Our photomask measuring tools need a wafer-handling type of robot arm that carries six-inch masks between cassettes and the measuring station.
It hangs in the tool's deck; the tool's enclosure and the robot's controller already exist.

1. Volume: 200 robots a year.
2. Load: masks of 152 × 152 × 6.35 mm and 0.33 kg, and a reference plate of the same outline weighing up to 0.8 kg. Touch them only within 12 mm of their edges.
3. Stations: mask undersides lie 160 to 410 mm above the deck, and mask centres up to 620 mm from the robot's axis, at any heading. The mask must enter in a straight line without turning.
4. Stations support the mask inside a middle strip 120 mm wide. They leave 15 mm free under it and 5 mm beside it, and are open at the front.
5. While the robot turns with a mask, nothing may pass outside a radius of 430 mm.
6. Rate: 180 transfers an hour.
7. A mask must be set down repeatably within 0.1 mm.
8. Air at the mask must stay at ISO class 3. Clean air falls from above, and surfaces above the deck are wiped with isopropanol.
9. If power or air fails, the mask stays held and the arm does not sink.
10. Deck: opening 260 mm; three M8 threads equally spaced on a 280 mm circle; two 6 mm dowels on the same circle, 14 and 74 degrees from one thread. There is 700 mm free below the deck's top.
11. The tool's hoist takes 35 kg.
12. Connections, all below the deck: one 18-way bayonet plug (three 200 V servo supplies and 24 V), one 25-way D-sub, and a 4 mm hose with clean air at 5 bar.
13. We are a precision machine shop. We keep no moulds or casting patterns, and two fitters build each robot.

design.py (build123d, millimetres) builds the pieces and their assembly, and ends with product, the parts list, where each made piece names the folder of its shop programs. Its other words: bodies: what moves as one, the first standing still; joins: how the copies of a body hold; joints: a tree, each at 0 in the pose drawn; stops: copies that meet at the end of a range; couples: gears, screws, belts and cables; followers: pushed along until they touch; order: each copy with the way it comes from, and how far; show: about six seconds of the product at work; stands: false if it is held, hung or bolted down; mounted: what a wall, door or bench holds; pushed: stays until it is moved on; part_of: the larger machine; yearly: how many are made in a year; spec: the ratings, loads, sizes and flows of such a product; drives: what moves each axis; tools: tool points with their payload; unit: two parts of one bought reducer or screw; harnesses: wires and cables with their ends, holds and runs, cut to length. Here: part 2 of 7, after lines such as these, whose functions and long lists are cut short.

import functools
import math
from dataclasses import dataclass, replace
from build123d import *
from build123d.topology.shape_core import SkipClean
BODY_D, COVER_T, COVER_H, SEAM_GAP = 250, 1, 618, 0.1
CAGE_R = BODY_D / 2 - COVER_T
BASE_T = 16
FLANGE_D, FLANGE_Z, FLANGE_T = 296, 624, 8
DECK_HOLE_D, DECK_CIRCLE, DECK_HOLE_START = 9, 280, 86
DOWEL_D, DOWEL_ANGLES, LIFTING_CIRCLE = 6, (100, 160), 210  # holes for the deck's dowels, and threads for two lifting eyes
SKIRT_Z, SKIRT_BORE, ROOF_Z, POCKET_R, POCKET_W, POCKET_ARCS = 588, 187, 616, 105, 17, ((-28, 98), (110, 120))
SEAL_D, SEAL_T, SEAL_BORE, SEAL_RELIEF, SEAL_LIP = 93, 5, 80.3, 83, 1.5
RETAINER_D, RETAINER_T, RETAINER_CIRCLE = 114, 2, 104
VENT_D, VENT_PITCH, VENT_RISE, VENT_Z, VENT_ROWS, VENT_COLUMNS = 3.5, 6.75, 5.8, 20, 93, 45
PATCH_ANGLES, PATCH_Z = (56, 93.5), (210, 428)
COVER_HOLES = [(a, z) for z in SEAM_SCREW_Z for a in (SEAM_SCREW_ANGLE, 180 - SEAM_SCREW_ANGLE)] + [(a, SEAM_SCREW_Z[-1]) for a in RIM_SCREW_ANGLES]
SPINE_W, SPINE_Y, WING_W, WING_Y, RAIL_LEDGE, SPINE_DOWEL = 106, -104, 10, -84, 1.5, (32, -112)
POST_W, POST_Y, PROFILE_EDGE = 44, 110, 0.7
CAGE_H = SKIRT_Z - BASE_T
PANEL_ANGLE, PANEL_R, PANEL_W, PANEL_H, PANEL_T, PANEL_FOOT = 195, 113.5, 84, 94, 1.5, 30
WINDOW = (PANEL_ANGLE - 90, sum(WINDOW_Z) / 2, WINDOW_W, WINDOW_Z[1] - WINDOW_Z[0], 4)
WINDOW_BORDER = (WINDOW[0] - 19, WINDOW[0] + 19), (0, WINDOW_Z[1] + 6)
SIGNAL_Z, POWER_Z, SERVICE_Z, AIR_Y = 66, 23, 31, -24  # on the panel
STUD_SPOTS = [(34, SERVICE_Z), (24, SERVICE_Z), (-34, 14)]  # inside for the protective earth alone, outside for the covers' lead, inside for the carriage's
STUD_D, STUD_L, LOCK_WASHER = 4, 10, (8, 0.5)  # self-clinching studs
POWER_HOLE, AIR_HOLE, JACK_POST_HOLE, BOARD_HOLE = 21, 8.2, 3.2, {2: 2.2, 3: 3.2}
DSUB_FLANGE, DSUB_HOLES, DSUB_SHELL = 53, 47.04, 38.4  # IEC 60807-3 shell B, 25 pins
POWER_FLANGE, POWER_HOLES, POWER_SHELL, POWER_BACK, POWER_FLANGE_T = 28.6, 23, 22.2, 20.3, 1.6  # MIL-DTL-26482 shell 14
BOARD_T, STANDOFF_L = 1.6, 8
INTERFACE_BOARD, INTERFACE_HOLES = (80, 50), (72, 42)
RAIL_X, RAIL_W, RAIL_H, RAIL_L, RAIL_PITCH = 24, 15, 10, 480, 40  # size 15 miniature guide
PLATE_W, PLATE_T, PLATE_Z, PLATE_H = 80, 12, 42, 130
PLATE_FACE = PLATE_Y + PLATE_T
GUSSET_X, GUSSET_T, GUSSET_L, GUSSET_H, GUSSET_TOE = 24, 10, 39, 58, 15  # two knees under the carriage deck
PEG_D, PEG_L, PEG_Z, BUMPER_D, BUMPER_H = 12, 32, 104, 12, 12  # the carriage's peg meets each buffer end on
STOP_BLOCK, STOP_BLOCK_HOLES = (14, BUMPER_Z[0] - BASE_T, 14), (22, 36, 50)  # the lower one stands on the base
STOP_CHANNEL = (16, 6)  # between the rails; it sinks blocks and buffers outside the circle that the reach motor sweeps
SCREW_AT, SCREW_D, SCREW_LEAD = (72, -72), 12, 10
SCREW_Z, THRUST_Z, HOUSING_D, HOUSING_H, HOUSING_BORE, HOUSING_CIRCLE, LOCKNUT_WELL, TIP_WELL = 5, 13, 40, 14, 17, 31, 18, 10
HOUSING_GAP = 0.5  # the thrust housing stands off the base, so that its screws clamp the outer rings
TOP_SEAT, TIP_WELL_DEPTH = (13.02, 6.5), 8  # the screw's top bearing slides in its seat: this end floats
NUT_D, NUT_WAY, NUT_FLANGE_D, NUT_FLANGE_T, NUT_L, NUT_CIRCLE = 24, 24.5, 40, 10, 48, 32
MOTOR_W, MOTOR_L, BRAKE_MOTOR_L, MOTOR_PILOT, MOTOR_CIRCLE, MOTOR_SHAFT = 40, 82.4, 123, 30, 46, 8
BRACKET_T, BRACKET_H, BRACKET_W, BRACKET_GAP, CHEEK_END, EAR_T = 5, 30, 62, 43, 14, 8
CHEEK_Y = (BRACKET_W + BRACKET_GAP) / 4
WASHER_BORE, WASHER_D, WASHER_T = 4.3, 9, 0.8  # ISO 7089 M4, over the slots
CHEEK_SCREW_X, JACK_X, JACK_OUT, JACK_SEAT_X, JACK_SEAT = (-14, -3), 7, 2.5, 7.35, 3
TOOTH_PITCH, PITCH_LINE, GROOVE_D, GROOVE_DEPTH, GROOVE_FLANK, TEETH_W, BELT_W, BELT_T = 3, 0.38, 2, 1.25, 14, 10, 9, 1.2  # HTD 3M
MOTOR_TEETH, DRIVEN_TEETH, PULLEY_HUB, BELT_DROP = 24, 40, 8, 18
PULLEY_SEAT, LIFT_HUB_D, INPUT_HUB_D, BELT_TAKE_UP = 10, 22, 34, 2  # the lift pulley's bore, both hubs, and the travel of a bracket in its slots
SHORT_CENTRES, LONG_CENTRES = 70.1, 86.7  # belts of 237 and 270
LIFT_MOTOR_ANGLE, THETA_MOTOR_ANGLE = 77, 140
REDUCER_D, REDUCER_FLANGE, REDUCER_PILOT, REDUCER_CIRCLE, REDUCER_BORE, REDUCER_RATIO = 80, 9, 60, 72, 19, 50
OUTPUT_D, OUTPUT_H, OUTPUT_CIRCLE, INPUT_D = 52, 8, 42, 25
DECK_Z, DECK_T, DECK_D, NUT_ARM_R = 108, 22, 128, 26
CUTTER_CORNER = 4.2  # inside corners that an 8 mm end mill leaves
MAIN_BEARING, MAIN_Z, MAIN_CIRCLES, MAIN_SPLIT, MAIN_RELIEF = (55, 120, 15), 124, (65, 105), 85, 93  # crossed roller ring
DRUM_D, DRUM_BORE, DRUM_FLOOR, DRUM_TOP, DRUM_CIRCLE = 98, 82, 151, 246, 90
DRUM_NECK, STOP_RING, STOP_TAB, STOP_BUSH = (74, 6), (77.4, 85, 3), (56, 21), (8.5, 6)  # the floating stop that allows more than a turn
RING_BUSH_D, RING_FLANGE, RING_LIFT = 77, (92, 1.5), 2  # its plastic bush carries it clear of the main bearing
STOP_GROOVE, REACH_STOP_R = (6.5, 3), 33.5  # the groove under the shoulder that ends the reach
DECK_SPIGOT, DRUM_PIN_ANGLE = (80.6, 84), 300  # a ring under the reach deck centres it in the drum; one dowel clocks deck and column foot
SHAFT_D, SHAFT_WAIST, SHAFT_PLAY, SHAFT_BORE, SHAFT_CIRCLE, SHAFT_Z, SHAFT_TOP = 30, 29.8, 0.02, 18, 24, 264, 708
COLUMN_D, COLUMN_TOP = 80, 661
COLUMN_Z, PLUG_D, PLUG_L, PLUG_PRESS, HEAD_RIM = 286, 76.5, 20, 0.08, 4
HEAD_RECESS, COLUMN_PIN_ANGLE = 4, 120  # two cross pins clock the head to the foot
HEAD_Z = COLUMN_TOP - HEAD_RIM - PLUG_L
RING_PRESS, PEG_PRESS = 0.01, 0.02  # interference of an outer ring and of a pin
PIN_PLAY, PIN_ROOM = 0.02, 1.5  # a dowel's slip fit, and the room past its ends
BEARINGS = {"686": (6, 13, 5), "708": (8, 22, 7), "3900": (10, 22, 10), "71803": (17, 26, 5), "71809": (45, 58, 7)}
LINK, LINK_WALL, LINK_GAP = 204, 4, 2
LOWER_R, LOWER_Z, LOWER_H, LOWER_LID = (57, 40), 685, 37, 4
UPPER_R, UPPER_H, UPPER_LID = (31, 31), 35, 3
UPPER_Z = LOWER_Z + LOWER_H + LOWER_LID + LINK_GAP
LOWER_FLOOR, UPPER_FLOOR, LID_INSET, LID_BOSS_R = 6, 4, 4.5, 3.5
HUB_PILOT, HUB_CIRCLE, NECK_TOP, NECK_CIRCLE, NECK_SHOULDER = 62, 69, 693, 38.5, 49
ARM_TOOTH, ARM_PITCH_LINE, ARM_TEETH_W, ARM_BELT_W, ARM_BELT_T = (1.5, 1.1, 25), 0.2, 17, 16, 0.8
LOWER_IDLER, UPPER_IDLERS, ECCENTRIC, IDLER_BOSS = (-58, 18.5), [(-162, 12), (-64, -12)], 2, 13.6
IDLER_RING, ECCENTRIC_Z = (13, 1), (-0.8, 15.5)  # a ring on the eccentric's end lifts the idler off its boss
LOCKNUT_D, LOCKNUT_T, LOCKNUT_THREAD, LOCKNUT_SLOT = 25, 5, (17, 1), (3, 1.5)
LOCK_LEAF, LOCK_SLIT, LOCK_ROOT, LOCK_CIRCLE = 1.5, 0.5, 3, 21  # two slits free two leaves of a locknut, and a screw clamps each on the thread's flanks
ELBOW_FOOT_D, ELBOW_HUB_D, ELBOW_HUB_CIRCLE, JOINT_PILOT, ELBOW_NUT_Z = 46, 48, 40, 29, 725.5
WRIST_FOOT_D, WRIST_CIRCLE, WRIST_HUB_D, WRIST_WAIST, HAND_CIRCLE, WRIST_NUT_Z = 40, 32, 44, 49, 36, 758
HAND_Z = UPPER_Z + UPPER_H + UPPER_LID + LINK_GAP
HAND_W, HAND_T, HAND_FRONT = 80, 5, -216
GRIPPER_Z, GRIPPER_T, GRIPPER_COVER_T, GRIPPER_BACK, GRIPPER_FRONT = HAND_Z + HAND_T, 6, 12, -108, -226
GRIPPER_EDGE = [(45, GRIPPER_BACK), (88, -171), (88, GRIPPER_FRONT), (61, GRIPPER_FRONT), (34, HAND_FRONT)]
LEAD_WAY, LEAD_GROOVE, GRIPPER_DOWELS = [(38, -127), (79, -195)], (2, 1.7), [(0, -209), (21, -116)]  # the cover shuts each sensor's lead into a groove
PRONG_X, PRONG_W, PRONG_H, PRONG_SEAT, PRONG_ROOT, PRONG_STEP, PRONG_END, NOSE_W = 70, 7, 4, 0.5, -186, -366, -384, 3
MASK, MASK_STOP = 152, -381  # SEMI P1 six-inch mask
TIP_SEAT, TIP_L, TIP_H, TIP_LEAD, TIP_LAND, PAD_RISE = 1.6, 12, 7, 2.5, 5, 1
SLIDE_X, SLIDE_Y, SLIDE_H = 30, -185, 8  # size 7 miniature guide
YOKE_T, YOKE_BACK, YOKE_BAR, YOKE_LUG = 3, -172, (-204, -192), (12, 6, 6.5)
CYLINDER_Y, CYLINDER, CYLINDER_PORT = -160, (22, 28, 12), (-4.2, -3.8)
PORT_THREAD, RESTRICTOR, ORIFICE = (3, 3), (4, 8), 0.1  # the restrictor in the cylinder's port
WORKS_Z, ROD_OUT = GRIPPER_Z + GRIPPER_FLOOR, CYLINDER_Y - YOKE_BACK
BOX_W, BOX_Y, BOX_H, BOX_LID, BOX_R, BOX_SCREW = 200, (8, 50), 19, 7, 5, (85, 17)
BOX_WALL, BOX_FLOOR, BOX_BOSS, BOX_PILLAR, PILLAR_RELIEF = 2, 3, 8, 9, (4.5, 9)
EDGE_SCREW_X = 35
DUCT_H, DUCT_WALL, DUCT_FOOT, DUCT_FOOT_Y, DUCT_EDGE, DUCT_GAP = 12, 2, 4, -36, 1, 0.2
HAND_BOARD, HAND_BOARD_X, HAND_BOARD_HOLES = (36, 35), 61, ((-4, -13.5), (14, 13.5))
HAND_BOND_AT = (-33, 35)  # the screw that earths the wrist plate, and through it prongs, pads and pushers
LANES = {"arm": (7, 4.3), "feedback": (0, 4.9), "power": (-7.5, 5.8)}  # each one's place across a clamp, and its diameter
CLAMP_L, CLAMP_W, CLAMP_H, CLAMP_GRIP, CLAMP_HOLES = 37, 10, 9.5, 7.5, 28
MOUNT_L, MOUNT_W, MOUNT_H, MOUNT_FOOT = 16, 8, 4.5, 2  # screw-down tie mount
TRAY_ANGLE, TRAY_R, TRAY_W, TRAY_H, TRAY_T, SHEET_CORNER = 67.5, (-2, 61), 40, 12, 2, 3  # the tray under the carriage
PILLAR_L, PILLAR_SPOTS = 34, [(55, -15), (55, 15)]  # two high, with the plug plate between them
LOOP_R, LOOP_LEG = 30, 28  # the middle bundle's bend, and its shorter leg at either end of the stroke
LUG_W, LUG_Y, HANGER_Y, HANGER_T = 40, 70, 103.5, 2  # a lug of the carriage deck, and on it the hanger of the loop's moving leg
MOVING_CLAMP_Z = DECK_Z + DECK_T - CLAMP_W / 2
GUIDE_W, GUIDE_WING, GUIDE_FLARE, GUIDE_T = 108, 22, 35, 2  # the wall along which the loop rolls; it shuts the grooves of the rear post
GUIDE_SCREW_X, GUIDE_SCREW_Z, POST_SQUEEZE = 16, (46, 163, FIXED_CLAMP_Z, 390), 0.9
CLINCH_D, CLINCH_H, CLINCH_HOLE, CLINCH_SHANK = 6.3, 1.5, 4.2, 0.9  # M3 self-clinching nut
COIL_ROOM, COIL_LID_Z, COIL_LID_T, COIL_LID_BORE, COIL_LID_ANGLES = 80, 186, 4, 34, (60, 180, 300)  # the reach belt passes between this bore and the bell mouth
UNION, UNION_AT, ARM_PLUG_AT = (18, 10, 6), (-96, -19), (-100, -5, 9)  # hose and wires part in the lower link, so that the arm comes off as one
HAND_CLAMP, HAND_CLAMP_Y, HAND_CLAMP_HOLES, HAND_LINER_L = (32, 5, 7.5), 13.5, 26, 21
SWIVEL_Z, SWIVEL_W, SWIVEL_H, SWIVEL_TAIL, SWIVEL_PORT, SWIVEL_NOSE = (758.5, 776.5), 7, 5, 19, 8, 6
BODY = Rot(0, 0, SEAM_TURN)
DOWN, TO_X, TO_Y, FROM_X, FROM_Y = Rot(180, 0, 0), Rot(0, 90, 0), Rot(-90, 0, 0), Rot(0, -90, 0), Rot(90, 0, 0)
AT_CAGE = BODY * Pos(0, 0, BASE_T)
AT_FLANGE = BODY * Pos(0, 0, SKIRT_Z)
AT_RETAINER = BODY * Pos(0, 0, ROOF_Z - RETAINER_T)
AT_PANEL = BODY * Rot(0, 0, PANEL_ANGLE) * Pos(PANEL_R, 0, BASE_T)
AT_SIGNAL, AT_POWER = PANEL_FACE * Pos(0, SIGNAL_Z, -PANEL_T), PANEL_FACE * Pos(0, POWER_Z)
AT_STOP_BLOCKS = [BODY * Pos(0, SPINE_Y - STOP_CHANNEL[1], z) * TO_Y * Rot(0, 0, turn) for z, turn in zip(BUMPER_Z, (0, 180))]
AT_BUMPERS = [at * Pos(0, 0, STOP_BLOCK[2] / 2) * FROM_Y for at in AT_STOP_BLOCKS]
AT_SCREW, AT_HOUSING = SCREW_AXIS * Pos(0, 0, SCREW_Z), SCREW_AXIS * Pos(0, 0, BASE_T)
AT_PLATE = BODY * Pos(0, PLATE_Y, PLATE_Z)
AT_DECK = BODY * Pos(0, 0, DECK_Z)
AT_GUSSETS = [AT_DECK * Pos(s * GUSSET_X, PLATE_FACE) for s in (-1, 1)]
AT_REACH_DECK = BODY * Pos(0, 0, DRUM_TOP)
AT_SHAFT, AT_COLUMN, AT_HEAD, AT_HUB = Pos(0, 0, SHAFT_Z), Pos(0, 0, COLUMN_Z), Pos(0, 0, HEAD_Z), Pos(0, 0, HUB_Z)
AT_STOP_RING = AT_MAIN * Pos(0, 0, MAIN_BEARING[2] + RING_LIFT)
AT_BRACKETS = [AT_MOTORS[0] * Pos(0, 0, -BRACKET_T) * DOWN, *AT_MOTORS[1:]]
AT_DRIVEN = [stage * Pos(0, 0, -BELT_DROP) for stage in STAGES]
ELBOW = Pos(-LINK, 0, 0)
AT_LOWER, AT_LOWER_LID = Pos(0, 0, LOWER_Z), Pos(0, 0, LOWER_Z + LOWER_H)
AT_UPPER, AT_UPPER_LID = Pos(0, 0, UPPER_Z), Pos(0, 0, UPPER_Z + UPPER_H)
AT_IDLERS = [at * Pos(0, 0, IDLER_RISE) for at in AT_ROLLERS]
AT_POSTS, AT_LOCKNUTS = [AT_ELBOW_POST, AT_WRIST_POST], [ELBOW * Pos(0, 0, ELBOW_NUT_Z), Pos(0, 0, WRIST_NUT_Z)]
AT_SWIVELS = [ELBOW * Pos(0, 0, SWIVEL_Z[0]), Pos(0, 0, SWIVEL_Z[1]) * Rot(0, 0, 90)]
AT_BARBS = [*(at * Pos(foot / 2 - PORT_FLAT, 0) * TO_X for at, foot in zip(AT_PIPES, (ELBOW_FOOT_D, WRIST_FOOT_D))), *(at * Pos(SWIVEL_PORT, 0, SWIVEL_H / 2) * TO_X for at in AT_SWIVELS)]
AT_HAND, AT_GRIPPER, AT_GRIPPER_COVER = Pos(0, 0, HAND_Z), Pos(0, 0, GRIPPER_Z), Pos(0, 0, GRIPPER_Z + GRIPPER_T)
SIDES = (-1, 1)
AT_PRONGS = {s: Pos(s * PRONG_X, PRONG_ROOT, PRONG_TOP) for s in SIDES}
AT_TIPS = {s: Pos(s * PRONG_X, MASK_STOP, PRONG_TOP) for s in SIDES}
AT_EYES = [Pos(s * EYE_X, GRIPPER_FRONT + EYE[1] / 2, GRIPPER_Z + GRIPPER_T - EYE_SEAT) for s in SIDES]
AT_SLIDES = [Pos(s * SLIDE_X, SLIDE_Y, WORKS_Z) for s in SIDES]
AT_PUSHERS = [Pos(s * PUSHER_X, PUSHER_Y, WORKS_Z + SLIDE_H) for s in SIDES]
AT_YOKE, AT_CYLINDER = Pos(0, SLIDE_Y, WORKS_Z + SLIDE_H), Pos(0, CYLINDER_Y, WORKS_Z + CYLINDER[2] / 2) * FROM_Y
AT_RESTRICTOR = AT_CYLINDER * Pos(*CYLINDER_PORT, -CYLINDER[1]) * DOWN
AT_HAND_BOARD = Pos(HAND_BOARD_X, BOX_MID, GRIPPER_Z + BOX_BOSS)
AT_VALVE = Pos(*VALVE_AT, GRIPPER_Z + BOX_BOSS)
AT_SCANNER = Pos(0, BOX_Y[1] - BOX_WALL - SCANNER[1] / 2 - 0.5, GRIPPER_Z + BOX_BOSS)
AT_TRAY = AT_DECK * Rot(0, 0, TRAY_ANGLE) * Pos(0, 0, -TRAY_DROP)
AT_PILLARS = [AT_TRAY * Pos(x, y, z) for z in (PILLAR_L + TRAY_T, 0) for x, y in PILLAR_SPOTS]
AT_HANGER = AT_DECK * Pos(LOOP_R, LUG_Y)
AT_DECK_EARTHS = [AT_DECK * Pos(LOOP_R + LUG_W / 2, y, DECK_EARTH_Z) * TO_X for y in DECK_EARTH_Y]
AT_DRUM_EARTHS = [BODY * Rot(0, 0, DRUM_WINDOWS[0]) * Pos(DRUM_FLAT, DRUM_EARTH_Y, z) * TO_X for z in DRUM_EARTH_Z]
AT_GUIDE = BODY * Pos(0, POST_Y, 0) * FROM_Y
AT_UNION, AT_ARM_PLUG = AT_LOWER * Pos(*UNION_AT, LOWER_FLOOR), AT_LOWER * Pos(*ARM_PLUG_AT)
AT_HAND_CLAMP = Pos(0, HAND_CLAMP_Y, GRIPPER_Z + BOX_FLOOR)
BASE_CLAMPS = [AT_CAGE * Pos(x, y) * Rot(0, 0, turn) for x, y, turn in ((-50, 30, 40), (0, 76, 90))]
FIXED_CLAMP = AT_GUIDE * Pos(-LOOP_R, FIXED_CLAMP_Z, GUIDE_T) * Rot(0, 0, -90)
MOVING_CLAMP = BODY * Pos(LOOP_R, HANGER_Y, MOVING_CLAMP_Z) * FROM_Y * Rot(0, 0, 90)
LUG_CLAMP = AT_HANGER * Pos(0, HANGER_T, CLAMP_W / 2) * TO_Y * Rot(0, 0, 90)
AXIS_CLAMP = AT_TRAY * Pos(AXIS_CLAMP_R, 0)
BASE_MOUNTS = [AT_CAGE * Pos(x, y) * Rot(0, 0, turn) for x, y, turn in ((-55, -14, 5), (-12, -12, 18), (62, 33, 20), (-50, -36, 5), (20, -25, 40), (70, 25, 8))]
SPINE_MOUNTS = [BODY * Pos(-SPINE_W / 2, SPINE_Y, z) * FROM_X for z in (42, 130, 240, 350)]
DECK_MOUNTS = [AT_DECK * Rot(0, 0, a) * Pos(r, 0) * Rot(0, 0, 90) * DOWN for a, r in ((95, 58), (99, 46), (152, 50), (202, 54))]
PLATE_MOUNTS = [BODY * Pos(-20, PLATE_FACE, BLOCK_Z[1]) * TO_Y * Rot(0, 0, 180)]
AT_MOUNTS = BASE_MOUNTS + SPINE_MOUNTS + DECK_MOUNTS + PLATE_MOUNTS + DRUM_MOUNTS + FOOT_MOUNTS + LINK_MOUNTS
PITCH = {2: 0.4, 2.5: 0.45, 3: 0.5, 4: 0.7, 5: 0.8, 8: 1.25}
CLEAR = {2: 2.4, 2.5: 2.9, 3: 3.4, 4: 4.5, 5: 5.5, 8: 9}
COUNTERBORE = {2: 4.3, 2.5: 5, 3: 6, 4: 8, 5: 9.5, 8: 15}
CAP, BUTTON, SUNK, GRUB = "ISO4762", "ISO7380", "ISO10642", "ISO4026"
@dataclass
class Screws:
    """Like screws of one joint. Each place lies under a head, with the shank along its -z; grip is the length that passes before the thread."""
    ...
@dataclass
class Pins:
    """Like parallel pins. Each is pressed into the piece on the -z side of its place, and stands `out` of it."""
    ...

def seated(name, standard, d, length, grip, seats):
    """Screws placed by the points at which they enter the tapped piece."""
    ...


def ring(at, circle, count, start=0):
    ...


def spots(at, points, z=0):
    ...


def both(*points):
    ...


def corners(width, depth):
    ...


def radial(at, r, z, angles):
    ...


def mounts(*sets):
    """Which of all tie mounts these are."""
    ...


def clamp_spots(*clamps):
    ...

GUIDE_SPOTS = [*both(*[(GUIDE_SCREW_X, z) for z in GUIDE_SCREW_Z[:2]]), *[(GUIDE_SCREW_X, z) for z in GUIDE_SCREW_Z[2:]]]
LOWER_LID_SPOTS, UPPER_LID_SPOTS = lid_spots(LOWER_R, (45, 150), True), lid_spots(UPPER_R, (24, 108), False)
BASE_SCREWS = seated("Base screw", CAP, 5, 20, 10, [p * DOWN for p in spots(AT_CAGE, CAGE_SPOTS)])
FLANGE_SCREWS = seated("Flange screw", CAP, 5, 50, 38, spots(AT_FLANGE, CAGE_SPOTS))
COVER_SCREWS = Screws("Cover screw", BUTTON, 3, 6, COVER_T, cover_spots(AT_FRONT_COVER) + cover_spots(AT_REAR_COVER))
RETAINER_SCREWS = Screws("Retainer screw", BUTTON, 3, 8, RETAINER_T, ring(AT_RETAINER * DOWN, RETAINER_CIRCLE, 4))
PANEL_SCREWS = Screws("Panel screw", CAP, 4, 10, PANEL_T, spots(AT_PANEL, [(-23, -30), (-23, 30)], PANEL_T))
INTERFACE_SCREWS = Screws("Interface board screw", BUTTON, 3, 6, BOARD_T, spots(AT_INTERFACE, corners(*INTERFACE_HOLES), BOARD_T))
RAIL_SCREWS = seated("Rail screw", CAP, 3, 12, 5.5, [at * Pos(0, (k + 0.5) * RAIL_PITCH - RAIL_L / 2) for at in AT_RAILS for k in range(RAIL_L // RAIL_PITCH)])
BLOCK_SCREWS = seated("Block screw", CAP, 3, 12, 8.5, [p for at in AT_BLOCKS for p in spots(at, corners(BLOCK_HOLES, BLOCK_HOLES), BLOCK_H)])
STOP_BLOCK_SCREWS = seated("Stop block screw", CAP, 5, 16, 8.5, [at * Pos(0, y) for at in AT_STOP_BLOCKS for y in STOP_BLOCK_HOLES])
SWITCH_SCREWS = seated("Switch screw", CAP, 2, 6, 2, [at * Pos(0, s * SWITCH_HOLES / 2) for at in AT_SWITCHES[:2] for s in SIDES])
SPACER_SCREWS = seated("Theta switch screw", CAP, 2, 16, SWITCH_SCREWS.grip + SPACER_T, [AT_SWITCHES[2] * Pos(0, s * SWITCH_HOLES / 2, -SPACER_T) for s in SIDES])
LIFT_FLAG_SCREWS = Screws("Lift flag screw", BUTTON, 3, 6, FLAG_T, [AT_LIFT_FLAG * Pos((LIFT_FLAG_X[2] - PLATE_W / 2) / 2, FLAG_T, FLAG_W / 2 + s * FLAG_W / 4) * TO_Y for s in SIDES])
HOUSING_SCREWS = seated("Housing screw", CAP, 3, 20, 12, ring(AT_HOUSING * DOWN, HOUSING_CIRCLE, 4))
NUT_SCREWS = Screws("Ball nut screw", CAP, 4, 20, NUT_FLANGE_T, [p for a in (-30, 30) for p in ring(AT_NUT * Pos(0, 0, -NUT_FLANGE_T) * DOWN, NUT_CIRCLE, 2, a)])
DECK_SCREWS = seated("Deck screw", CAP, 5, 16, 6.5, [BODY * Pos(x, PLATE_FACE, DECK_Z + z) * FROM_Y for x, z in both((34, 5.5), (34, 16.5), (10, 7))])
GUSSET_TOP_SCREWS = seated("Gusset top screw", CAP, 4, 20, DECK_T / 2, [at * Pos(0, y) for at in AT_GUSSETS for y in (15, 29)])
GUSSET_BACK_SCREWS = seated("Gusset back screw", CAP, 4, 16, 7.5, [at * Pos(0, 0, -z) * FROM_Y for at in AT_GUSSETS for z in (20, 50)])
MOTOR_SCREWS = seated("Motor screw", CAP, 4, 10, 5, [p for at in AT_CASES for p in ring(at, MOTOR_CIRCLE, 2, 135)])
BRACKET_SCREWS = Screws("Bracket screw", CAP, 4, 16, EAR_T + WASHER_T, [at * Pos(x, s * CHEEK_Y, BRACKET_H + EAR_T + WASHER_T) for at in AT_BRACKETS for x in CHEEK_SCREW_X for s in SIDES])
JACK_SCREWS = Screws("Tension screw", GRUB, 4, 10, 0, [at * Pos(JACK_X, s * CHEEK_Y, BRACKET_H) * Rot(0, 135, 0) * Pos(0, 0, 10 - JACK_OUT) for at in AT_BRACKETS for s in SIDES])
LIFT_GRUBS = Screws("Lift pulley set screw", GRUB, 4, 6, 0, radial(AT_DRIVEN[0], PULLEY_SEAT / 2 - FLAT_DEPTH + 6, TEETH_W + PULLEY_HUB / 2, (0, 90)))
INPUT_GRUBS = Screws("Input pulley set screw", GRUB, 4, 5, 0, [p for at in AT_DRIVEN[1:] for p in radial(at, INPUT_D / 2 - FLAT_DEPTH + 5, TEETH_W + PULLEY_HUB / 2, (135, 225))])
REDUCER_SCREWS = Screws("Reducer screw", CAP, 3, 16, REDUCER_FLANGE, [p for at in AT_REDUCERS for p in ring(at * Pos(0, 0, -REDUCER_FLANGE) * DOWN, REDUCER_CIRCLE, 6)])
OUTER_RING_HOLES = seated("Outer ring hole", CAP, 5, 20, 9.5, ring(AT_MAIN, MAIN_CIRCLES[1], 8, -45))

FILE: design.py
IDLER_SCREWS = seated("Idler screw", CAP, 4, 25, ECCENTRIC_Z[1] + IDLER_RING[1], [at * Pos(ECCENTRIC, 0, -IDLER_RING[1]) for at in AT_IDLERS])
UNION_SCREWS = seated("Hose union screw", CAP, 2, 6, 3, [AT_UNION * Pos(0, UNION[1] / 4)])
LOCK_SCREWS = Screws("Locknut screw", CAP, 2, 4, LOCK_LEAF + LOCK_SLIT, [p for at in AT_LOCKNUTS for p in ring(at * Pos(0, 0, LOCKNUT_T), LOCK_CIRCLE, 2)])
SWIVEL_SCREWS = Screws("Swivel screw", SUNK, 2.5, 10, SWIVEL_H, [at * Pos(-SWIVEL_TAIL, 0, SWIVEL_H) for at in AT_SWIVELS])
LOWER_LID_SCREWS = Screws("Lower lid screw", SUNK, 2.5, 10, LOWER_LID, spots(AT_LOWER_LID, LOWER_LID_SPOTS, LOWER_LID))
UPPER_LID_SCREWS = Screws("Upper lid screw", SUNK, 2.5, 8, UPPER_LID, spots(AT_UPPER_LID, UPPER_LID_SPOTS, UPPER_LID))
HAND_SCREWS = Screws("Wrist plate screw", SUNK, 3, 12, HAND_T, ring(AT_GRIPPER, HAND_CIRCLE, 4, 45))
GRIPPER_SCREWS = Screws("Gripper screw", SUNK, 3, 10, HAND_T, [p * DOWN for p in spots(AT_HAND, both((30, -116), (14, -210)))])
DUCT_SCREWS = Screws("Duct screw", SUNK, 3, 8, DUCT_FOOT, spots(AT_GRIPPER, both((EDGE_SCREW_X, -30), (EDGE_SCREW_X, -8)), DUCT_FOOT))
BOX_SCREWS = Screws("Box screw", SUNK, 3, 12, BOX_BOSS, spots(AT_GRIPPER, both((EDGE_SCREW_X, 15), (EDGE_SCREW_X, 43)), BOX_BOSS))
BOND_SCREWS = Screws("Hand bond screw", BUTTON, 3, 12, BOX_BOSS, spots(AT_GRIPPER, [HAND_BOND_AT], BOX_BOSS))
BOX_LID_SCREWS = Screws("Box lid screw", SUNK, 3, 16, BOX_LID, spots(AT_GRIPPER, both(BOX_SCREW), BOX_H + BOX_LID))
GRIPPER_COVER_SCREWS = Screws("Gripper cover screw", BUTTON, 3, 12, GRIPPER_T, [p * DOWN for p in spots(AT_GRIPPER, both((52, -126), (82, -178)))])
PRONG_SCREWS = Screws("Prong screw", SUNK, 2.5, 8, PRONG_H, [at * Pos(0, y, -PRONG_H) * DOWN for at in AT_PRONGS.values() for y in (-6, -18)])
TIP_SCREWS = Screws("Tip screw", SUNK, 2, 4, TIP_SEAT, [at * Pos(0, PRONG_STEP - MASK_STOP + TIP_L / 2, 0) for at in AT_TIPS.values()])
EYE_SCREWS = seated("Mask sensor screw", CAP, 2, 12, 9, [at * Pos(0, s * 4.5) for at in AT_EYES for s in SIDES])
SLIDE_SCREWS = seated("Grip rail screw", CAP, 2, 5, 2.5, [at * Pos(0, s * 15) for at in AT_SLIDES for s in SIDES])
YOKE_SCREWS = Screws("Yoke screw", SUNK, 2, 5, YOKE_T, [p for at in AT_SLIDES for p in spots(at, corners(12, 8), SLIDE_H + YOKE_T)])
PUSHER_SCREWS = Screws("Pusher screw", SUNK, 2, 8, YOKE_T, [at * Pos(0, y, YOKE_T) for at in AT_PUSHERS for y in (25, 31)])
CYLINDER_SCREWS = seated("Cylinder screw", CAP, 2.5, 12, 9.5, spots(Pos(0, CYLINDER_Y + CYLINDER[1] / 2, WORKS_Z), both((7.5, 0))))
HAND_BOARD_SCREWS = Screws("Hand board screw", CAP, 2, 5, BOARD_T, spots(AT_HAND_BOARD, HAND_BOARD_HOLES, BOARD_T))
VALVE_SCREWS = seated("Valve screw", CAP, 2, 12, 8, spots(AT_VALVE, both((10, 0))))
SCANNER_SCREWS = seated("Scanner screw", CAP, 2, 12, 8, spots(AT_SCANNER, both((16, 0))))
POWER_SCREWS = Screws("Power socket screw", CAP, 2.5, 4, POWER_FLANGE_T, spots(AT_POWER, corners(POWER_HOLES, POWER_HOLES), POWER_FLANGE_T))
TRAY_SCREWS = Screws("Tray screw", BUTTON, 4, 8, TRAY_T, [p * DOWN for p in spots(AT_TRAY, PILLAR_SPOTS, -TRAY_T)])
CLAMP_SCREWS = Screws("Clamp screw", BUTTON, 3, 12, CLAMP_GRIP, clamp_spots(*BASE_CLAMPS, FIXED_CLAMP)[:-1])
LONG_CLAMP_SCREWS = Screws("Long clamp screw", BUTTON, 3, 16, CLAMP_GRIP + GUIDE_T, clamp_spots(FIXED_CLAMP, LUG_CLAMP)[1:])
TRAY_CLAMP_SCREWS = Screws("Tray clamp screw", BUTTON, 3, 10, CLAMP_GRIP, clamp_spots(MOVING_CLAMP, AXIS_CLAMP))
GUIDE_SCREWS = Screws("Guide screw", SUNK, 3, 8, GUIDE_T, spots(AT_GUIDE, GUIDE_SPOTS, GUIDE_T))
HANGER_SCREWS = Screws("Hanger screw", BUTTON, 3, 8, HANGER_T, [AT_HANGER * Pos(s * CLAMP_HOLES / 2, HANGER_T, MOVING_CLAMP_Z - DECK_Z - HANGER_T) * TO_Y for s in SIDES])
MOUNT_SCREWS = Screws("Tie mount screw", BUTTON, 3, 6, MOUNT_FOOT, [at * Pos(0, 0, MOUNT_FOOT) for at in AT_MOUNTS])
HAND_CLAMP_SCREWS = Screws("Hand clamp screw", CAP, 2, 10, HAND_CLAMP[2], spots(AT_HAND_CLAMP, both((HAND_CLAMP_HOLES / 2, 0)), HAND_CLAMP[2]))
DECK_EARTH_SCREWS = seated("Carriage earth screw", BUTTON, 4, 8, LOCK_WASHER[1], AT_DECK_EARTHS)
DRUM_EARTH_SCREWS = seated("Drum earth screw", BUTTON, 4, 6, LOCK_WASHER[1], AT_DRUM_EARTHS)
COIL_LID_SCREWS = Screws("Coil lid screw", BUTTON, 3, 12, 0, radial(BODY, DRUM_D / 2, COIL_LID_Z + COIL_LID_T + 1.5, COIL_LID_ANGLES))
ALL_SCREWS = [v for v in list(globals().values()) if isinstance(v, Screws) and v is not OUTER_RING_HOLES]
PILLAR_STUDS = Screws("Tray pillar", CAP, 4, 8, 0, [at * Pos(0, 0, PILLAR_L) * DOWN for at in AT_PILLARS])
BUMPER_STUDS = Screws("Bumper", CAP, 4, 10, 0, AT_BUMPERS)
ROD_END = Screws("Grip piston", CAP, 3, 5, 0, [AT_CYLINDER * Pos(0, 0, ROD_OUT) * DOWN])
PORT_STUD = Screws("Grip restrictor", CAP, *PORT_THREAD, 0, [AT_RESTRICTOR])
BARB_STUDS = Screws("Hose barb", CAP, *PORT_THREAD, 0, AT_BARBS)
EYE_BOLTS = Screws("Lifting eye", CAP, 8, 13, 0, ring(BODY * Pos(0, 0, FLANGE_Z + FLANGE_T), LIFTING_CIRCLE, 2, 90))  # DIN 580, fitted only to lower the robot into its deck
SPINE_PINS = Pins("Spine dowel", 5, 16, 6, [*(p * DOWN for p in spots(AT_CAGE, both(SPINE_DOWEL))), *spots(AT_FLANGE, both(SPINE_DOWEL))])
DECK_PINS = Pins("Deck dowel", 5, 16, 6, [BODY * Pos(s * GUSSET_X, PLATE_FACE, DECK_Z + DECK_T / 2) * TO_Y for s in SIDES])
THETA_STOP = Pins("Theta stop pin", 4, 12, 3.5, [AT_STOP_RING * Pos(-DRUM_CIRCLE / 2, 0, DRUM_NECK[1] - RING_LIFT) * DOWN])
STOP_SWING = 180 - math.degrees(math.asin((STOP_TAB[1] + THETA_STOP.d) / DRUM_CIRCLE))
REACH_STOP = Pins("Reach stop pin", 6, 20, 3.5, [Pos(0, REACH_STOP_R, COLUMN_TOP)])
COLUMN_PINS = Pins("Column pin", 3, 8, 0, [at for z in (COLUMN_Z, HEAD_Z) for at in radial(Pos(), COLUMN_D / 2, z + PLUG_L / 2, [COLUMN_PIN_ANGLE])])
DRUM_PIN = Pins("Drum dowel", 4, 20, 13, ring(AT_REACH_DECK, DRUM_CIRCLE, 1, DRUM_PIN_ANGLE))
DRIVE_PINS = Pins("Drive pin", 3, 10, 4, ring(AT_SHAFT * DOWN, SHAFT_CIRCLE, 2) + ring(Pos(0, 0, SHAFT_TOP), SHAFT_CIRCLE, 2))
TIMING_PINS = Pins("Timing pin", 3, 10, 4, [Pos(0, NECK_CIRCLE / 2, NECK_TOP), ELBOW * Pos(ELBOW_HUB_CIRCLE / 2, 0, UPPER_Z), Pos(HAND_CIRCLE / 2, 0, HAND_Z)])
GRIPPER_PINS = Pins("Gripper dowel", 3, 8, 2, [p * DOWN for p in spots(AT_GRIPPER, GRIPPER_DOWELS)])

# ---- Features that the pieces share
ON, UNDER, CUT = (Align.CENTER, Align.CENTER, Align.MIN), (Align.CENTER, Align.CENTER, Align.MAX), Mode.SUBTRACT


def seen_from(at, places):
    return [at.inverse() * p for p in places]


def drill(screws, at, sink=0, part=slice(None)):
    """Clearance holes in the piece that stands at `at`: countersunk for sunk heads, counterbored by `sink`."""
    with Locations(*seen_from(at, screws.places[part])):
        Cylinder(CLEAR[screws.d] / 2, screws.length, align=UNDER, mode=CUT)
        if screws.standard == SUNK:
            Cone(screws.d / 2, 1.12 * screws.d, 0.62 * screws.d, align=UNDER, mode=CUT)
        if sink:
            Cylinder(COUNTERBORE[screws.d] / 2, sink, align=ON, mode=CUT)


def tap(screws, at, through=0, part=slice(None)):
    """Tapped holes: right through a wall of `through`, or blind, with two pitches of thread and two of core hole past the tip."""
    pitch = PITCH[screws.d]
    with Locations(*seen_from(at, screws.places[part])):
        Cylinder(screws.d / 2, screws.grip + through if through else screws.length + 2 * pitch, align=UNDER, mode=CUT)
        if not through:
            Cylinder((screws.d - pitch) / 2, screws.length + 4 * pitch, align=UNDER, mode=CUT)
        if screws.standard == GRUB:
            Cylinder(screws.d / 2, 5, align=ON, mode=CUT)


def seat_pins(pins, at, through=0):
    """Reamed holes that the pins are pressed into: right through a wall of `through`, or blind."""
    with Locations(*seen_from(at, pins.places)):
        Cylinder(pins.press / 2, through or pins.length - pins.out + PIN_ROOM, align=UNDER, mode=CUT)


def ream(pins, at, through=0):
    """Reamed holes that slip over the pins."""
    with Locations(*seen_from(at, pins.places)):
        Cylinder(pins.slip / 2, through or pins.out + PIN_ROOM, align=ON, mode=CUT)


def tapped_holes(screws, at, depth, part=slice(None)):
    """The threads of a bought unit that these screws go into."""
    ends = [[[round(v, 3) for v in (p * Pos(0, 0, -z)).position] for z in (screws.grip, screws.grip + depth)] for p in seen_from(at, screws.places[part])]
    return [{"male": False, "d": screws.d, "pitch": PITCH[screws.d], "from": a, "to": b} for a, b in ends]


def bore(d, z0, z1, at=(0, 0)):
    with Locations((*at, z0)):
        Cylinder(d / 2, z1 - z0, align=ON, mode=CUT)


def block(x, y, z, mode=Mode.ADD):
    with Locations((sum(x) / 2, sum(y) / 2, sum(z) / 2)):
        Box(abs(x[1] - x[0]), abs(y[1] - y[0]), abs(z[1] - z[0]), mode=mode)


def oblong(x, y, r=0, mode=Mode.ADD):
    with Locations((sum(x) / 2, sum(y) / 2)):
        size = abs(x[1] - x[0]), abs(y[1] - y[0])
        RectangleRounded(*size, r, mode=mode) if r else Rectangle(*size, mode=mode)


def half_section(outside, inside=(), start=0, edge=0.3):
    """The section of a turned piece, from steps of (diameter, up to z) that begin at z = start; its outer corners are broken by edge."""

    def stairs(steps):
        return [Vector(d / 2, z) for (d, top), low in zip(steps, (start, *(z for _, z in steps))) for z in (low, top)]

    path, points = stairs(outside) + stairs(inside or [(0, outside[-1][1])])[::-1], []
    for a, b, c in zip(path[-1:] + path, path, path[1:] + path[:1]):
        if edge and b.X and (b - a).cross(c - b).Z > 0 and min((b - a).length, (c - b).length) > 2.5 * edge:
            points += [b + (a - b).normalized() * edge, b + (c - b).normalized() * edge]
        else:
            points.append(b)
    with BuildSketch(Plane.XZ) as section:
        Polygon(*points, align=None)
    return section.sketch


def inside_corners(builder):
    """The corners of a sketch at which the material takes more than half a turn."""
    face, around = builder.face(), [Vector(0.3, 0).rotate(Axis.Z, 15 * k + 4) for k in range(24)]
    return [v for v in face.vertices() if sum(face.is_inside(Vector(v) + step) for step in around) > 13]


def near(vertices, points, reach):
    return [v for v in vertices if any(math.dist((v.X, v.Y), p) < reach for p in points)]


def uprights(edges, points, reach):
    return [e for e in edges.filter_by(Axis.Z) if near([e.center()], points, reach)]


def tip_d(teeth):
    return teeth * TOOTH_PITCH / math.pi - 2 * PITCH_LINE


def groove_centre(teeth):
    return tip_d(teeth) / 2 - GROOVE_DEPTH + GROOVE_D / 2


def grooves(teeth, z=0):
    gap = wrap([(0, 0, GROOVE_D / 2), (1, 0, GROOVE_D / 2 + math.sin(math.radians(GROOVE_FLANK)))])
    with BuildSketch(Plane.XY.offset(z)) as gaps:
        with PolarLocations(groove_centre(teeth), teeth, start_angle=180 / teeth):
            add(gap)
    return gaps.sketch


def arm_tip_d(teeth):
    return teeth * TOOTH_PITCH / math.pi - 2 * ARM_PITCH_LINE


def arm_tooth(root=0):
    """The corners of an AT3 tooth that points toward -x from a belt whose inside lies at x = root."""
    (tip, depth, flank), into = ARM_TOOTH, ARM_PITCH_LINE
    half = tip / 2 + (depth + into) * math.tan(math.radians(flank))
    return [(root - depth, -tip / 2), (root + into, -half), (root + into, half), (root - depth, tip / 2)]


def arm_grooves(teeth, z=0):
    with BuildSketch(Plane.XY.offset(z)) as gaps:
        with PolarLocations(arm_tip_d(teeth) / 2, teeth, start_angle=180 / teeth):
            Polygon(*arm_tooth(), align=None)
    return gaps.sketch


def free_spans(wheels, grow=0):
    """The straight stretches of a band laid anticlockwise round wheels (x, y, r); a negative r is a wheel on its back."""
    wheels, spans = [(Vector(x, y), r + grow) for x, y, r in wheels], []
    for (a, ra), (b, rb) in zip(wheels, wheels[1:] + wheels[:1]):
        out = (b - a).normalized().rotate(Axis.Z, -math.degrees(math.acos((ra - rb) / (b - a).length)))
        spans.append((a + out * ra, b + out * rb))
    return spans


def wrap(wheels, grow=0):
    """The area inside such a band."""
    spans = free_spans(wheels, grow)
    with BuildSketch() as area:
        with BuildLine():
            for (a, b), (c, _) in zip(spans, spans[1:] + spans[:1]):
                Line(a, b)
                TangentArc(b, c, tangent=b - a)
        make_face()
    return area.sketch


def link_outline(radii, inset=0):
    return wrap([(0, 0, radii[0]), (-LINK, 0, radii[1])], -inset)


def link_pocket(radii, lid_screws, floor, ledge=0):
    """The room in a link, less the bosses of its lid screws, and less a ledge from the elbow end to the screw at x = ledge."""
    with BuildSketch(Plane.XY.offset(floor)) as pocket:
        add(link_outline(radii, LINK_WALL))
        with Locations(*lid_screws):
            Circle(LID_BOSS_R, mode=CUT)
        if ledge:
            add(wrap([(ledge, 0, LID_BOSS_R), (-2 * LINK, 0, LID_BOSS_R)]), mode=CUT)
        fillet([v for v in near(pocket.vertices(), lid_screws, LID_BOSS_R + 0.1) if abs(v.Y) > 1], 4.5)
    return pocket.sketch


def gripper_outline():
    with BuildSketch() as outline:
        Polygon(*[(-x, y) for x, y in GRIPPER_EDGE], *GRIPPER_EDGE[::-1], align=None)
        fillet(near(outline.vertices(), both(GRIPPER_EDGE[1], GRIPPER_EDGE[4]), 1), 5)
    return outline.sketch


def motor_ears(throat, centres):
    """A fork along x that reaches round a motor and carries its bracket."""
    with BuildSketch() as ears:
        oblong((0, centres + CHEEK_END), (-BRACKET_W / 2, BRACKET_W / 2))
        oblong((throat, BODY_D), (-BRACKET_GAP / 2, BRACKET_GAP / 2), mode=CUT)
    return ears.sketch


def bracket_seat(k, at):
    """Slots for a motor bracket's screws, and the recesses in which its slanted tension screws bear."""
    seat = Plane(at.inverse() * AT_BRACKETS[k] * Pos(0, 0, BRACKET_H))
    with BuildSketch(seat) as slots:
        with Locations(*[(x, s * CHEEK_Y) for x in CHEEK_SCREW_X for s in SIDES]):
            SlotCenterToCenter(BELT_TAKE_UP, CLEAR[BRACKET_SCREWS.d])
    extrude(slots.sketch, EAR_T, mode=CUT)
    with BuildSketch(seat) as recesses:
        with Locations(*[(JACK_SEAT_X, s * CHEEK_Y) for s in SIDES]):
            RectangleRounded(6, 6, 1.6)
    extrude(recesses.sketch, JACK_SEAT, mode=CUT)


# ---- Frame and covers
def make_base_plate():
    with BuildPart() as p:
        revolve(half_section([(2 * CAGE_R, BASE_T)], edge=0.5), Axis.Z)
        bore(LOCKNUT_WELL, 0, BASE_T, SCREW_AT)
        bore(BEARINGS["708"][1], THRUST_Z, BASE_T, SCREW_AT)
        bracket_seat(0, BODY)
        with BuildSketch(Plane(BODY.inverse() * AT_BRACKETS[0] * Pos(0, 0, BRACKET_H + EAR_T))):
            with Locations(*[(sum(CHEEK_SCREW_X) / 2, s * CHEEK_Y) for s in SIDES]):
                SlotCenterToCenter(CHEEK_SCREW_X[1] - CHEEK_SCREW_X[0] + BELT_TAKE_UP, WASHER_D + 0.5)
        extrude(amount=BASE_T - EAR_T, mode=CUT)
        drill(BASE_SCREWS, BODY, sink=6)
        drill(HOUSING_SCREWS, BODY, sink=4)
        tap(PANEL_SCREWS, BODY)
        tap(CLAMP_SCREWS, BODY)
        tap(MOUNT_SCREWS, BODY, part=mounts(BASE_MOUNTS))
        tap(COVER_SCREWS, BODY)
        ream(SPINE_PINS, BODY)
    return p.part


def make_spine():
    with BuildPart() as p:
        with BuildSketch() as section:
            Circle(CAGE_R)
            oblong((-SPINE_W / 2, SPINE_W / 2), (-BODY_D, WING_Y), mode=Mode.INTERSECT)
            oblong((WING_W - SPINE_W / 2, SPINE_W / 2 - WING_W), (SPINE_Y, 0), mode=CUT)
            oblong((-STOP_CHANNEL[0] / 2, STOP_CHANNEL[0] / 2), (SPINE_Y - STOP_CHANNEL[1], 0), mode=CUT)
            fillet(section.vertices(), PROFILE_EDGE)
            oblong((RAIL_X + RAIL_W / 2, SPINE_W / 2 - 1), (SPINE_Y - 1, SPINE_Y + RAIL_LEDGE))  # the master rail lies against this edge
            oblong((-RAIL_X - RAIL_W / 2 - 1, 1 - SPINE_W / 2), (SPINE_Y - 1, SPINE_Y + RAIL_LEDGE))
        extrude(amount=CAGE_H)
        for screws in (BASE_SCREWS, FLANGE_SCREWS, RAIL_SCREWS, STOP_BLOCK_SCREWS, COVER_SCREWS):
            tap(screws, AT_CAGE)
        tap(SWITCH_SCREWS, AT_CAGE)
        tap(MOUNT_SCREWS, AT_CAGE, part=mounts(SPINE_MOUNTS))
        seat_pins(SPINE_PINS, AT_CAGE)
    return p.part


def make_rear_post():
    with BuildPart() as p:
        with BuildSketch() as section:
            Circle(CAGE_R)
            oblong((-POST_W / 2, POST_W / 2), (POST_Y, BODY_D), mode=Mode.INTERSECT)
            for across, d in LANES.values():  # the bundles rise in these grooves, pressed in by the loop guide
                with Locations((-across, POST_Y)):
                    Rectangle(round(d / POST_SQUEEZE, 1), 2 * round(POST_SQUEEZE * d, 1), mode=CUT)
            fillet(section.vertices(), PROFILE_EDGE)
        extrude(amount=CAGE_H)
        for screws in (BASE_SCREWS, FLANGE_SCREWS, COVER_SCREWS, GUIDE_SCREWS, LONG_CLAMP_SCREWS):
            tap(screws, AT_CAGE)
    return p.part

def make_mounting_flange():
    seat, roof = FLANGE_Z - SKIRT_Z, ROOF_Z - SKIRT_Z
    top = seat + FLANGE_T
    with BuildPart() as p:
        revolve(half_section([(2 * CAGE_R, seat), (FLANGE_D, top)], [(SKIRT_BORE, roof), (SEAL_D + 2, roof + SEAL_T + 0.1), (COLUMN_D + 2, top)], edge=0.5), Axis.Z)
        with BuildSketch():  # lightening pockets
            for start, span in POCKET_ARCS:
                SlotArc(CenterArc((0, 0), POCKET_R, start, span), POCKET_W)
        extrude(amount=seat, mode=CUT)
        with PolarLocations(DECK_CIRCLE / 2, 3, DECK_HOLE_START):
            Hole(DECK_HOLE_D / 2)
        with Locations(*[Rot(0, 0, a) * Pos(DECK_CIRCLE / 2, 0, 0) for a in DOWEL_ANGLES]):
            Hole(DOWEL_D / 2)
        bore(TOP_SEAT[0], 0, TOP_SEAT[1], SCREW_AT)
        bore(TIP_WELL, 0, TIP_WELL_DEPTH, SCREW_AT)
        drill(FLANGE_SCREWS, AT_FLANGE, sink=6)
        tap(RETAINER_SCREWS, AT_FLANGE)
        tap(COVER_SCREWS, AT_FLANGE)
        tap(EYE_BOLTS, AT_FLANGE)
        ream(SPINE_PINS, AT_FLANGE)
    return p.part


@functools.cache
def cover_band(height, vents=(), cuts=()):
    """A strip of a cover about z = 0, with vent holes at these angles and openings (angle, z, width, height, corner radius)."""
    with BuildPart() as p:
        with BuildSketch(Plane.XZ.rotated((0, 0, SEAM_GAP))):
            oblong((CAGE_R, BODY_D / 2), (-height / 2, height / 2))
        revolve(axis=Axis.Z, revolution_arc=180 - 2 * SEAM_GAP)
        if vents:
            with Locations(*radial(Pos(), CAGE_R, 0, vents)):
                Cylinder(VENT_D / 2, 4 * COVER_T, mode=CUT)
        for angle, z, wide, high, r in cuts:
            with BuildSketch(Plane(Rot(0, 0, angle) * Pos(CAGE_R - 10, 0, z) * Plane.YZ.location)):
                Circle(r) if wide == 2 * r else RectangleRounded(wide, high, r)
            extrude(amount=20, mode=CUT)
    return p.part


def vent_angles(row, plain_angles, plain_z):
    """One row of the staggered vent holes, which leave out the field plain_angles x plain_z."""
    step, count = math.degrees(2 * VENT_PITCH / BODY_D), VENT_COLUMNS - row % 2 if 0 <= row < VENT_ROWS else 0
    angles = [90 + (k - (count - 1) / 2) * step for k in range(count)]
    return [a for a in angles if not (plain_angles[0] < a < plain_angles[1] and plain_z[0] < VENT_Z + row * VENT_RISE < plain_z[1])]


def perforated_cover(plain_angles, plain_z, window=()):
    """A half shell, row by row of its vent holes."""
    hole = CLEAR[3]
    openings = [*((a, z, hole, hole, hole / 2) for a, z in COVER_HOLES), *window]
    levels = [0, *(VENT_Z + (row - 0.5) * VENT_RISE for row in range(VENT_ROWS + 1)), COVER_H]
    bands = []
    for row, (low, high) in enumerate(zip(levels, levels[1:]), -1):
        mid = (low + high) / 2
        cuts = [(a, z - mid, w, h, r) for a, z, w, h, r in openings if low - h / 2 < z < high + h / 2]
        bands += (Pos(0, 0, mid) * cover_band(round(high - low, 6), tuple(vent_angles(row, plain_angles, plain_z)), tuple(cuts))).solids()
    with BuildPart() as p, SkipClean():
        add(bands[0].fuse(*bands[1:], glue=True, tol=1e-5), clean=False)
    return p.part


def make_front_cover():
    return perforated_cover(PATCH_ANGLES, PATCH_Z)


def make_rear_cover():
    return perforated_cover(*WINDOW_BORDER, [WINDOW])


def make_column_seal():
    with BuildPart() as p:
        revolve(half_section([(SEAL_D, SEAL_T)], [(SEAL_BORE, SEAL_LIP), (SEAL_RELIEF, SEAL_T - SEAL_LIP), (SEAL_BORE, SEAL_T)], edge=0), Axis.Z)
    return p.part


def make_seal_retainer():
    with BuildPart() as p:
        Cylinder(RETAINER_D / 2, RETAINER_T, align=ON)
        Hole(COLUMN_D / 2 + 1.5)
        drill(RETAINER_SCREWS, AT_RETAINER)
    return p.part


def dsub_shell(grow=0):
    with BuildSketch() as shell:
        Trapezoid(DSUB_SHELL + 1 + 2 * grow, 8 + 2 * grow, 80, rotation=180)
        fillet(shell.vertices(), 2.5)
    return shell.sketch


def make_connector_panel():
    with BuildPart() as p:
        with BuildSketch(Plane.XZ) as section:
            oblong((-PANEL_T, 0), (0, PANEL_H))
            oblong((-PANEL_FOOT, 0), (0, PANEL_T))
            fillet(near(section.vertices(), [(0, 0)], 0.1), 2 * PANEL_T)
            fillet(near(section.vertices(), [(-PANEL_T, PANEL_T)], 0.1), PANEL_T)
        extrude(amount=PANEL_W / 2, both=True)
        shell = dsub_shell(1.2)
        with BuildSketch(Plane.YZ):
            with Locations((0, SIGNAL_Z)):
                add(shell)
                with GridLocations(DSUB_HOLES, 0, 2, 1):
                    Circle(JACK_POST_HOLE / 2)
                with GridLocations(*INTERFACE_HOLES, 2, 2):
                    Circle(CLINCH_HOLE / 2)
            with Locations((0, POWER_Z)):
                Circle(POWER_HOLE / 2)
            with Locations((AIR_Y, SERVICE_Z)):
                Circle(AIR_HOLE / 2)
            with Locations(*STUD_SPOTS):
                Circle(STUD_D / 2)
        extrude(amount=-PANEL_T, mode=CUT)
        drill(PANEL_SCREWS, AT_PANEL)
        tap(POWER_SCREWS, AT_PANEL, through=PANEL_T)
    return p.part


def make_interface_board():
    with BuildPart() as p:
        with BuildSketch():
            RectangleRounded(*INTERFACE_BOARD, 2)
            with GridLocations(*INTERFACE_HOLES, 2, 2):
                Circle(BOARD_HOLE[INTERFACE_SCREWS.d] / 2, mode=CUT)
        extrude(amount=BOARD_T)
    return p.part


# ---- Lift, theta and reach drives
def make_thrust_housing():
    _, outer, wide = BEARINGS["708"]
    with BuildPart() as p:
        revolve(half_section([(HOUSING_D, HOUSING_H)], [(outer, THRUST_Z + 2 * wide - BASE_T), (HOUSING_BORE, HOUSING_H)], start=HOUSING_GAP), Axis.Z)
        tap(HOUSING_SCREWS, AT_HOUSING, through=HOUSING_H)
    return p.part


def make_stop_block():
    wide, long, high = STOP_BLOCK
    with BuildPart() as p:
        with BuildSketch():
            oblong((-wide / 2, wide / 2), (0, long), 1)
        extrude(amount=high)
        drill(STOP_BLOCK_SCREWS, AT_STOP_BLOCKS[0], sink=high)
        tap(BUMPER_STUDS, AT_STOP_BLOCKS[0])
    return p.part


def make_motor_bracket():
    back, half = -MOTOR_W / 2, BRACKET_W / 2
    with BuildPart() as p:
        with BuildSketch():
            Polygon((back, -half), (CHEEK_END, -half), (-back, back), (-back, -back), (CHEEK_END, half), (back, half), align=None)
        extrude(amount=-BRACKET_T)
        for s in SIDES:
            block((back, CHEEK_END), (s * BRACKET_GAP / 2, s * half), (0, BRACKET_H))
        Hole(MOTOR_PILOT / 2)
        with PolarLocations(MOTOR_CIRCLE / 2, 4, 45):
            Hole(MOTOR_SCREWS.d / 2)
        tap(BRACKET_SCREWS, AT_BRACKETS[0], part=slice(4))
        tap(JACK_SCREWS, AT_BRACKETS[0], through=12, part=slice(2))
    return p.part


def driven_pulley(hole, hub, grubs, at):
    top = TEETH_W + PULLEY_HUB
    with BuildPart() as p:
        revolve(half_section([(tip_d(DRIVEN_TEETH), TEETH_W), (hub, top)], [(hole, top)]), Axis.Z)
        extrude(grooves(DRIVEN_TEETH), TEETH_W, mode=CUT)
        tap(grubs, at, through=grubs.length + 2, part=slice(2))
    return p.part


def make_lift_pulley():
    return driven_pulley(PULLEY_SEAT, LIFT_HUB_D, LIFT_GRUBS, AT_DRIVEN[0])


def make_input_pulley():
    return driven_pulley(INPUT_D, INPUT_HUB_D, INPUT_GRUBS, AT_DRIVEN[1])


def make_carriage_plate():
    with BuildPart() as p:
        with BuildSketch(Plane.XZ):
            oblong((-PLATE_W / 2, PLATE_W / 2), (0, PLATE_H), 2)
            with Locations((0, PEG_Z - PLATE_Z)):
                Circle((PEG_D - PEG_PRESS) / 2, mode=CUT)
        extrude(amount=-PLATE_T)
        drill(BLOCK_SCREWS, AT_PLATE, sink=3.5)
        drill(DECK_SCREWS, AT_PLATE, sink=5.5)
        drill(GUSSET_BACK_SCREWS, AT_PLATE, sink=PLATE_T)
        seat_pins(DECK_PINS, AT_PLATE, through=PLATE_T)
        tap(LIFT_FLAG_SCREWS, AT_PLATE)
        tap(SPACER_SCREWS, AT_PLATE)
        tap(MOUNT_SCREWS, AT_PLATE, part=mounts(PLATE_MOUNTS))
    return p.part


def make_carriage_deck():
    seat = MAIN_Z - DECK_Z
    with BuildPart() as p:
        with BuildSketch() as plan:
            Circle(DECK_D / 2)
            oblong((-PLATE_W / 2, PLATE_W / 2), (PLATE_FACE, 0))
            add(wrap([(0, 0, NUT_ARM_R), (*SCREW_AT, NUT_FLANGE_D / 2)]))  # arm to the ball nut
            add(motor_ears(DECK_D / 2 + 0.5, LONG_CENTRES), rotation=THETA_MOTOR_ANGLE)
            oblong((0, SCREW_AT[0]), (PLATE_FACE, SCREW_AT[1] + 15))
            oblong((LOOP_R - LUG_W / 2, LOOP_R + LUG_W / 2), (0, LUG_Y), 2)
        extrude(amount=DECK_T)
        fillet(uprights(p.edges(), [(v.X, v.Y) for v in inside_corners(plan)], 0.1), CUTTER_CORNER)
        with Locations(Rot(0, 0, THETA_MOTOR_ANGLE)):
            block((DECK_D / 2 + 2, BODY_D), (-BRACKET_W, BRACKET_W), (EAR_T, DECK_T), CUT)
        bore(REDUCER_PILOT, 0, DECK_T)
        bore(MAIN_RELIEF, seat - 1.5, DECK_T)
        bore(MAIN_BEARING[1], seat, DECK_T)
        bore(NUT_WAY, 0, DECK_T, SCREW_AT)
        bracket_seat(1, AT_DECK)
        tap(OUTER_RING_HOLES, AT_DECK, through=seat)
        tap(REDUCER_SCREWS, AT_DECK, part=slice(6))
        tap(NUT_SCREWS, AT_DECK)
        tap(DECK_SCREWS, AT_DECK)
        ream(DECK_PINS, AT_DECK)
        drill(GUSSET_TOP_SCREWS, AT_DECK, sink=DECK_T)
        for screws in (PILLAR_STUDS, HANGER_SCREWS, LONG_CLAMP_SCREWS, DECK_EARTH_SCREWS):
            tap(screws, AT_DECK)
        tap(MOUNT_SCREWS, AT_DECK, part=mounts(DECK_MOUNTS))
    return p.part


def make_carriage_gusset():
    with BuildPart() as p:
        with BuildSketch(Plane.YZ) as side:
            Polygon((0, 0), (0, -GUSSET_H), (GUSSET_TOE, -GUSSET_H), (GUSSET_L, -GUSSET_TOE), (GUSSET_L, 0), align=None)
            fillet(side.vertices(), 2)
        extrude(amount=GUSSET_T / 2, both=True)
        tap(GUSSET_TOP_SCREWS, AT_GUSSETS[0])
        tap(GUSSET_BACK_SCREWS, AT_GUSSETS[0])
    return p.part
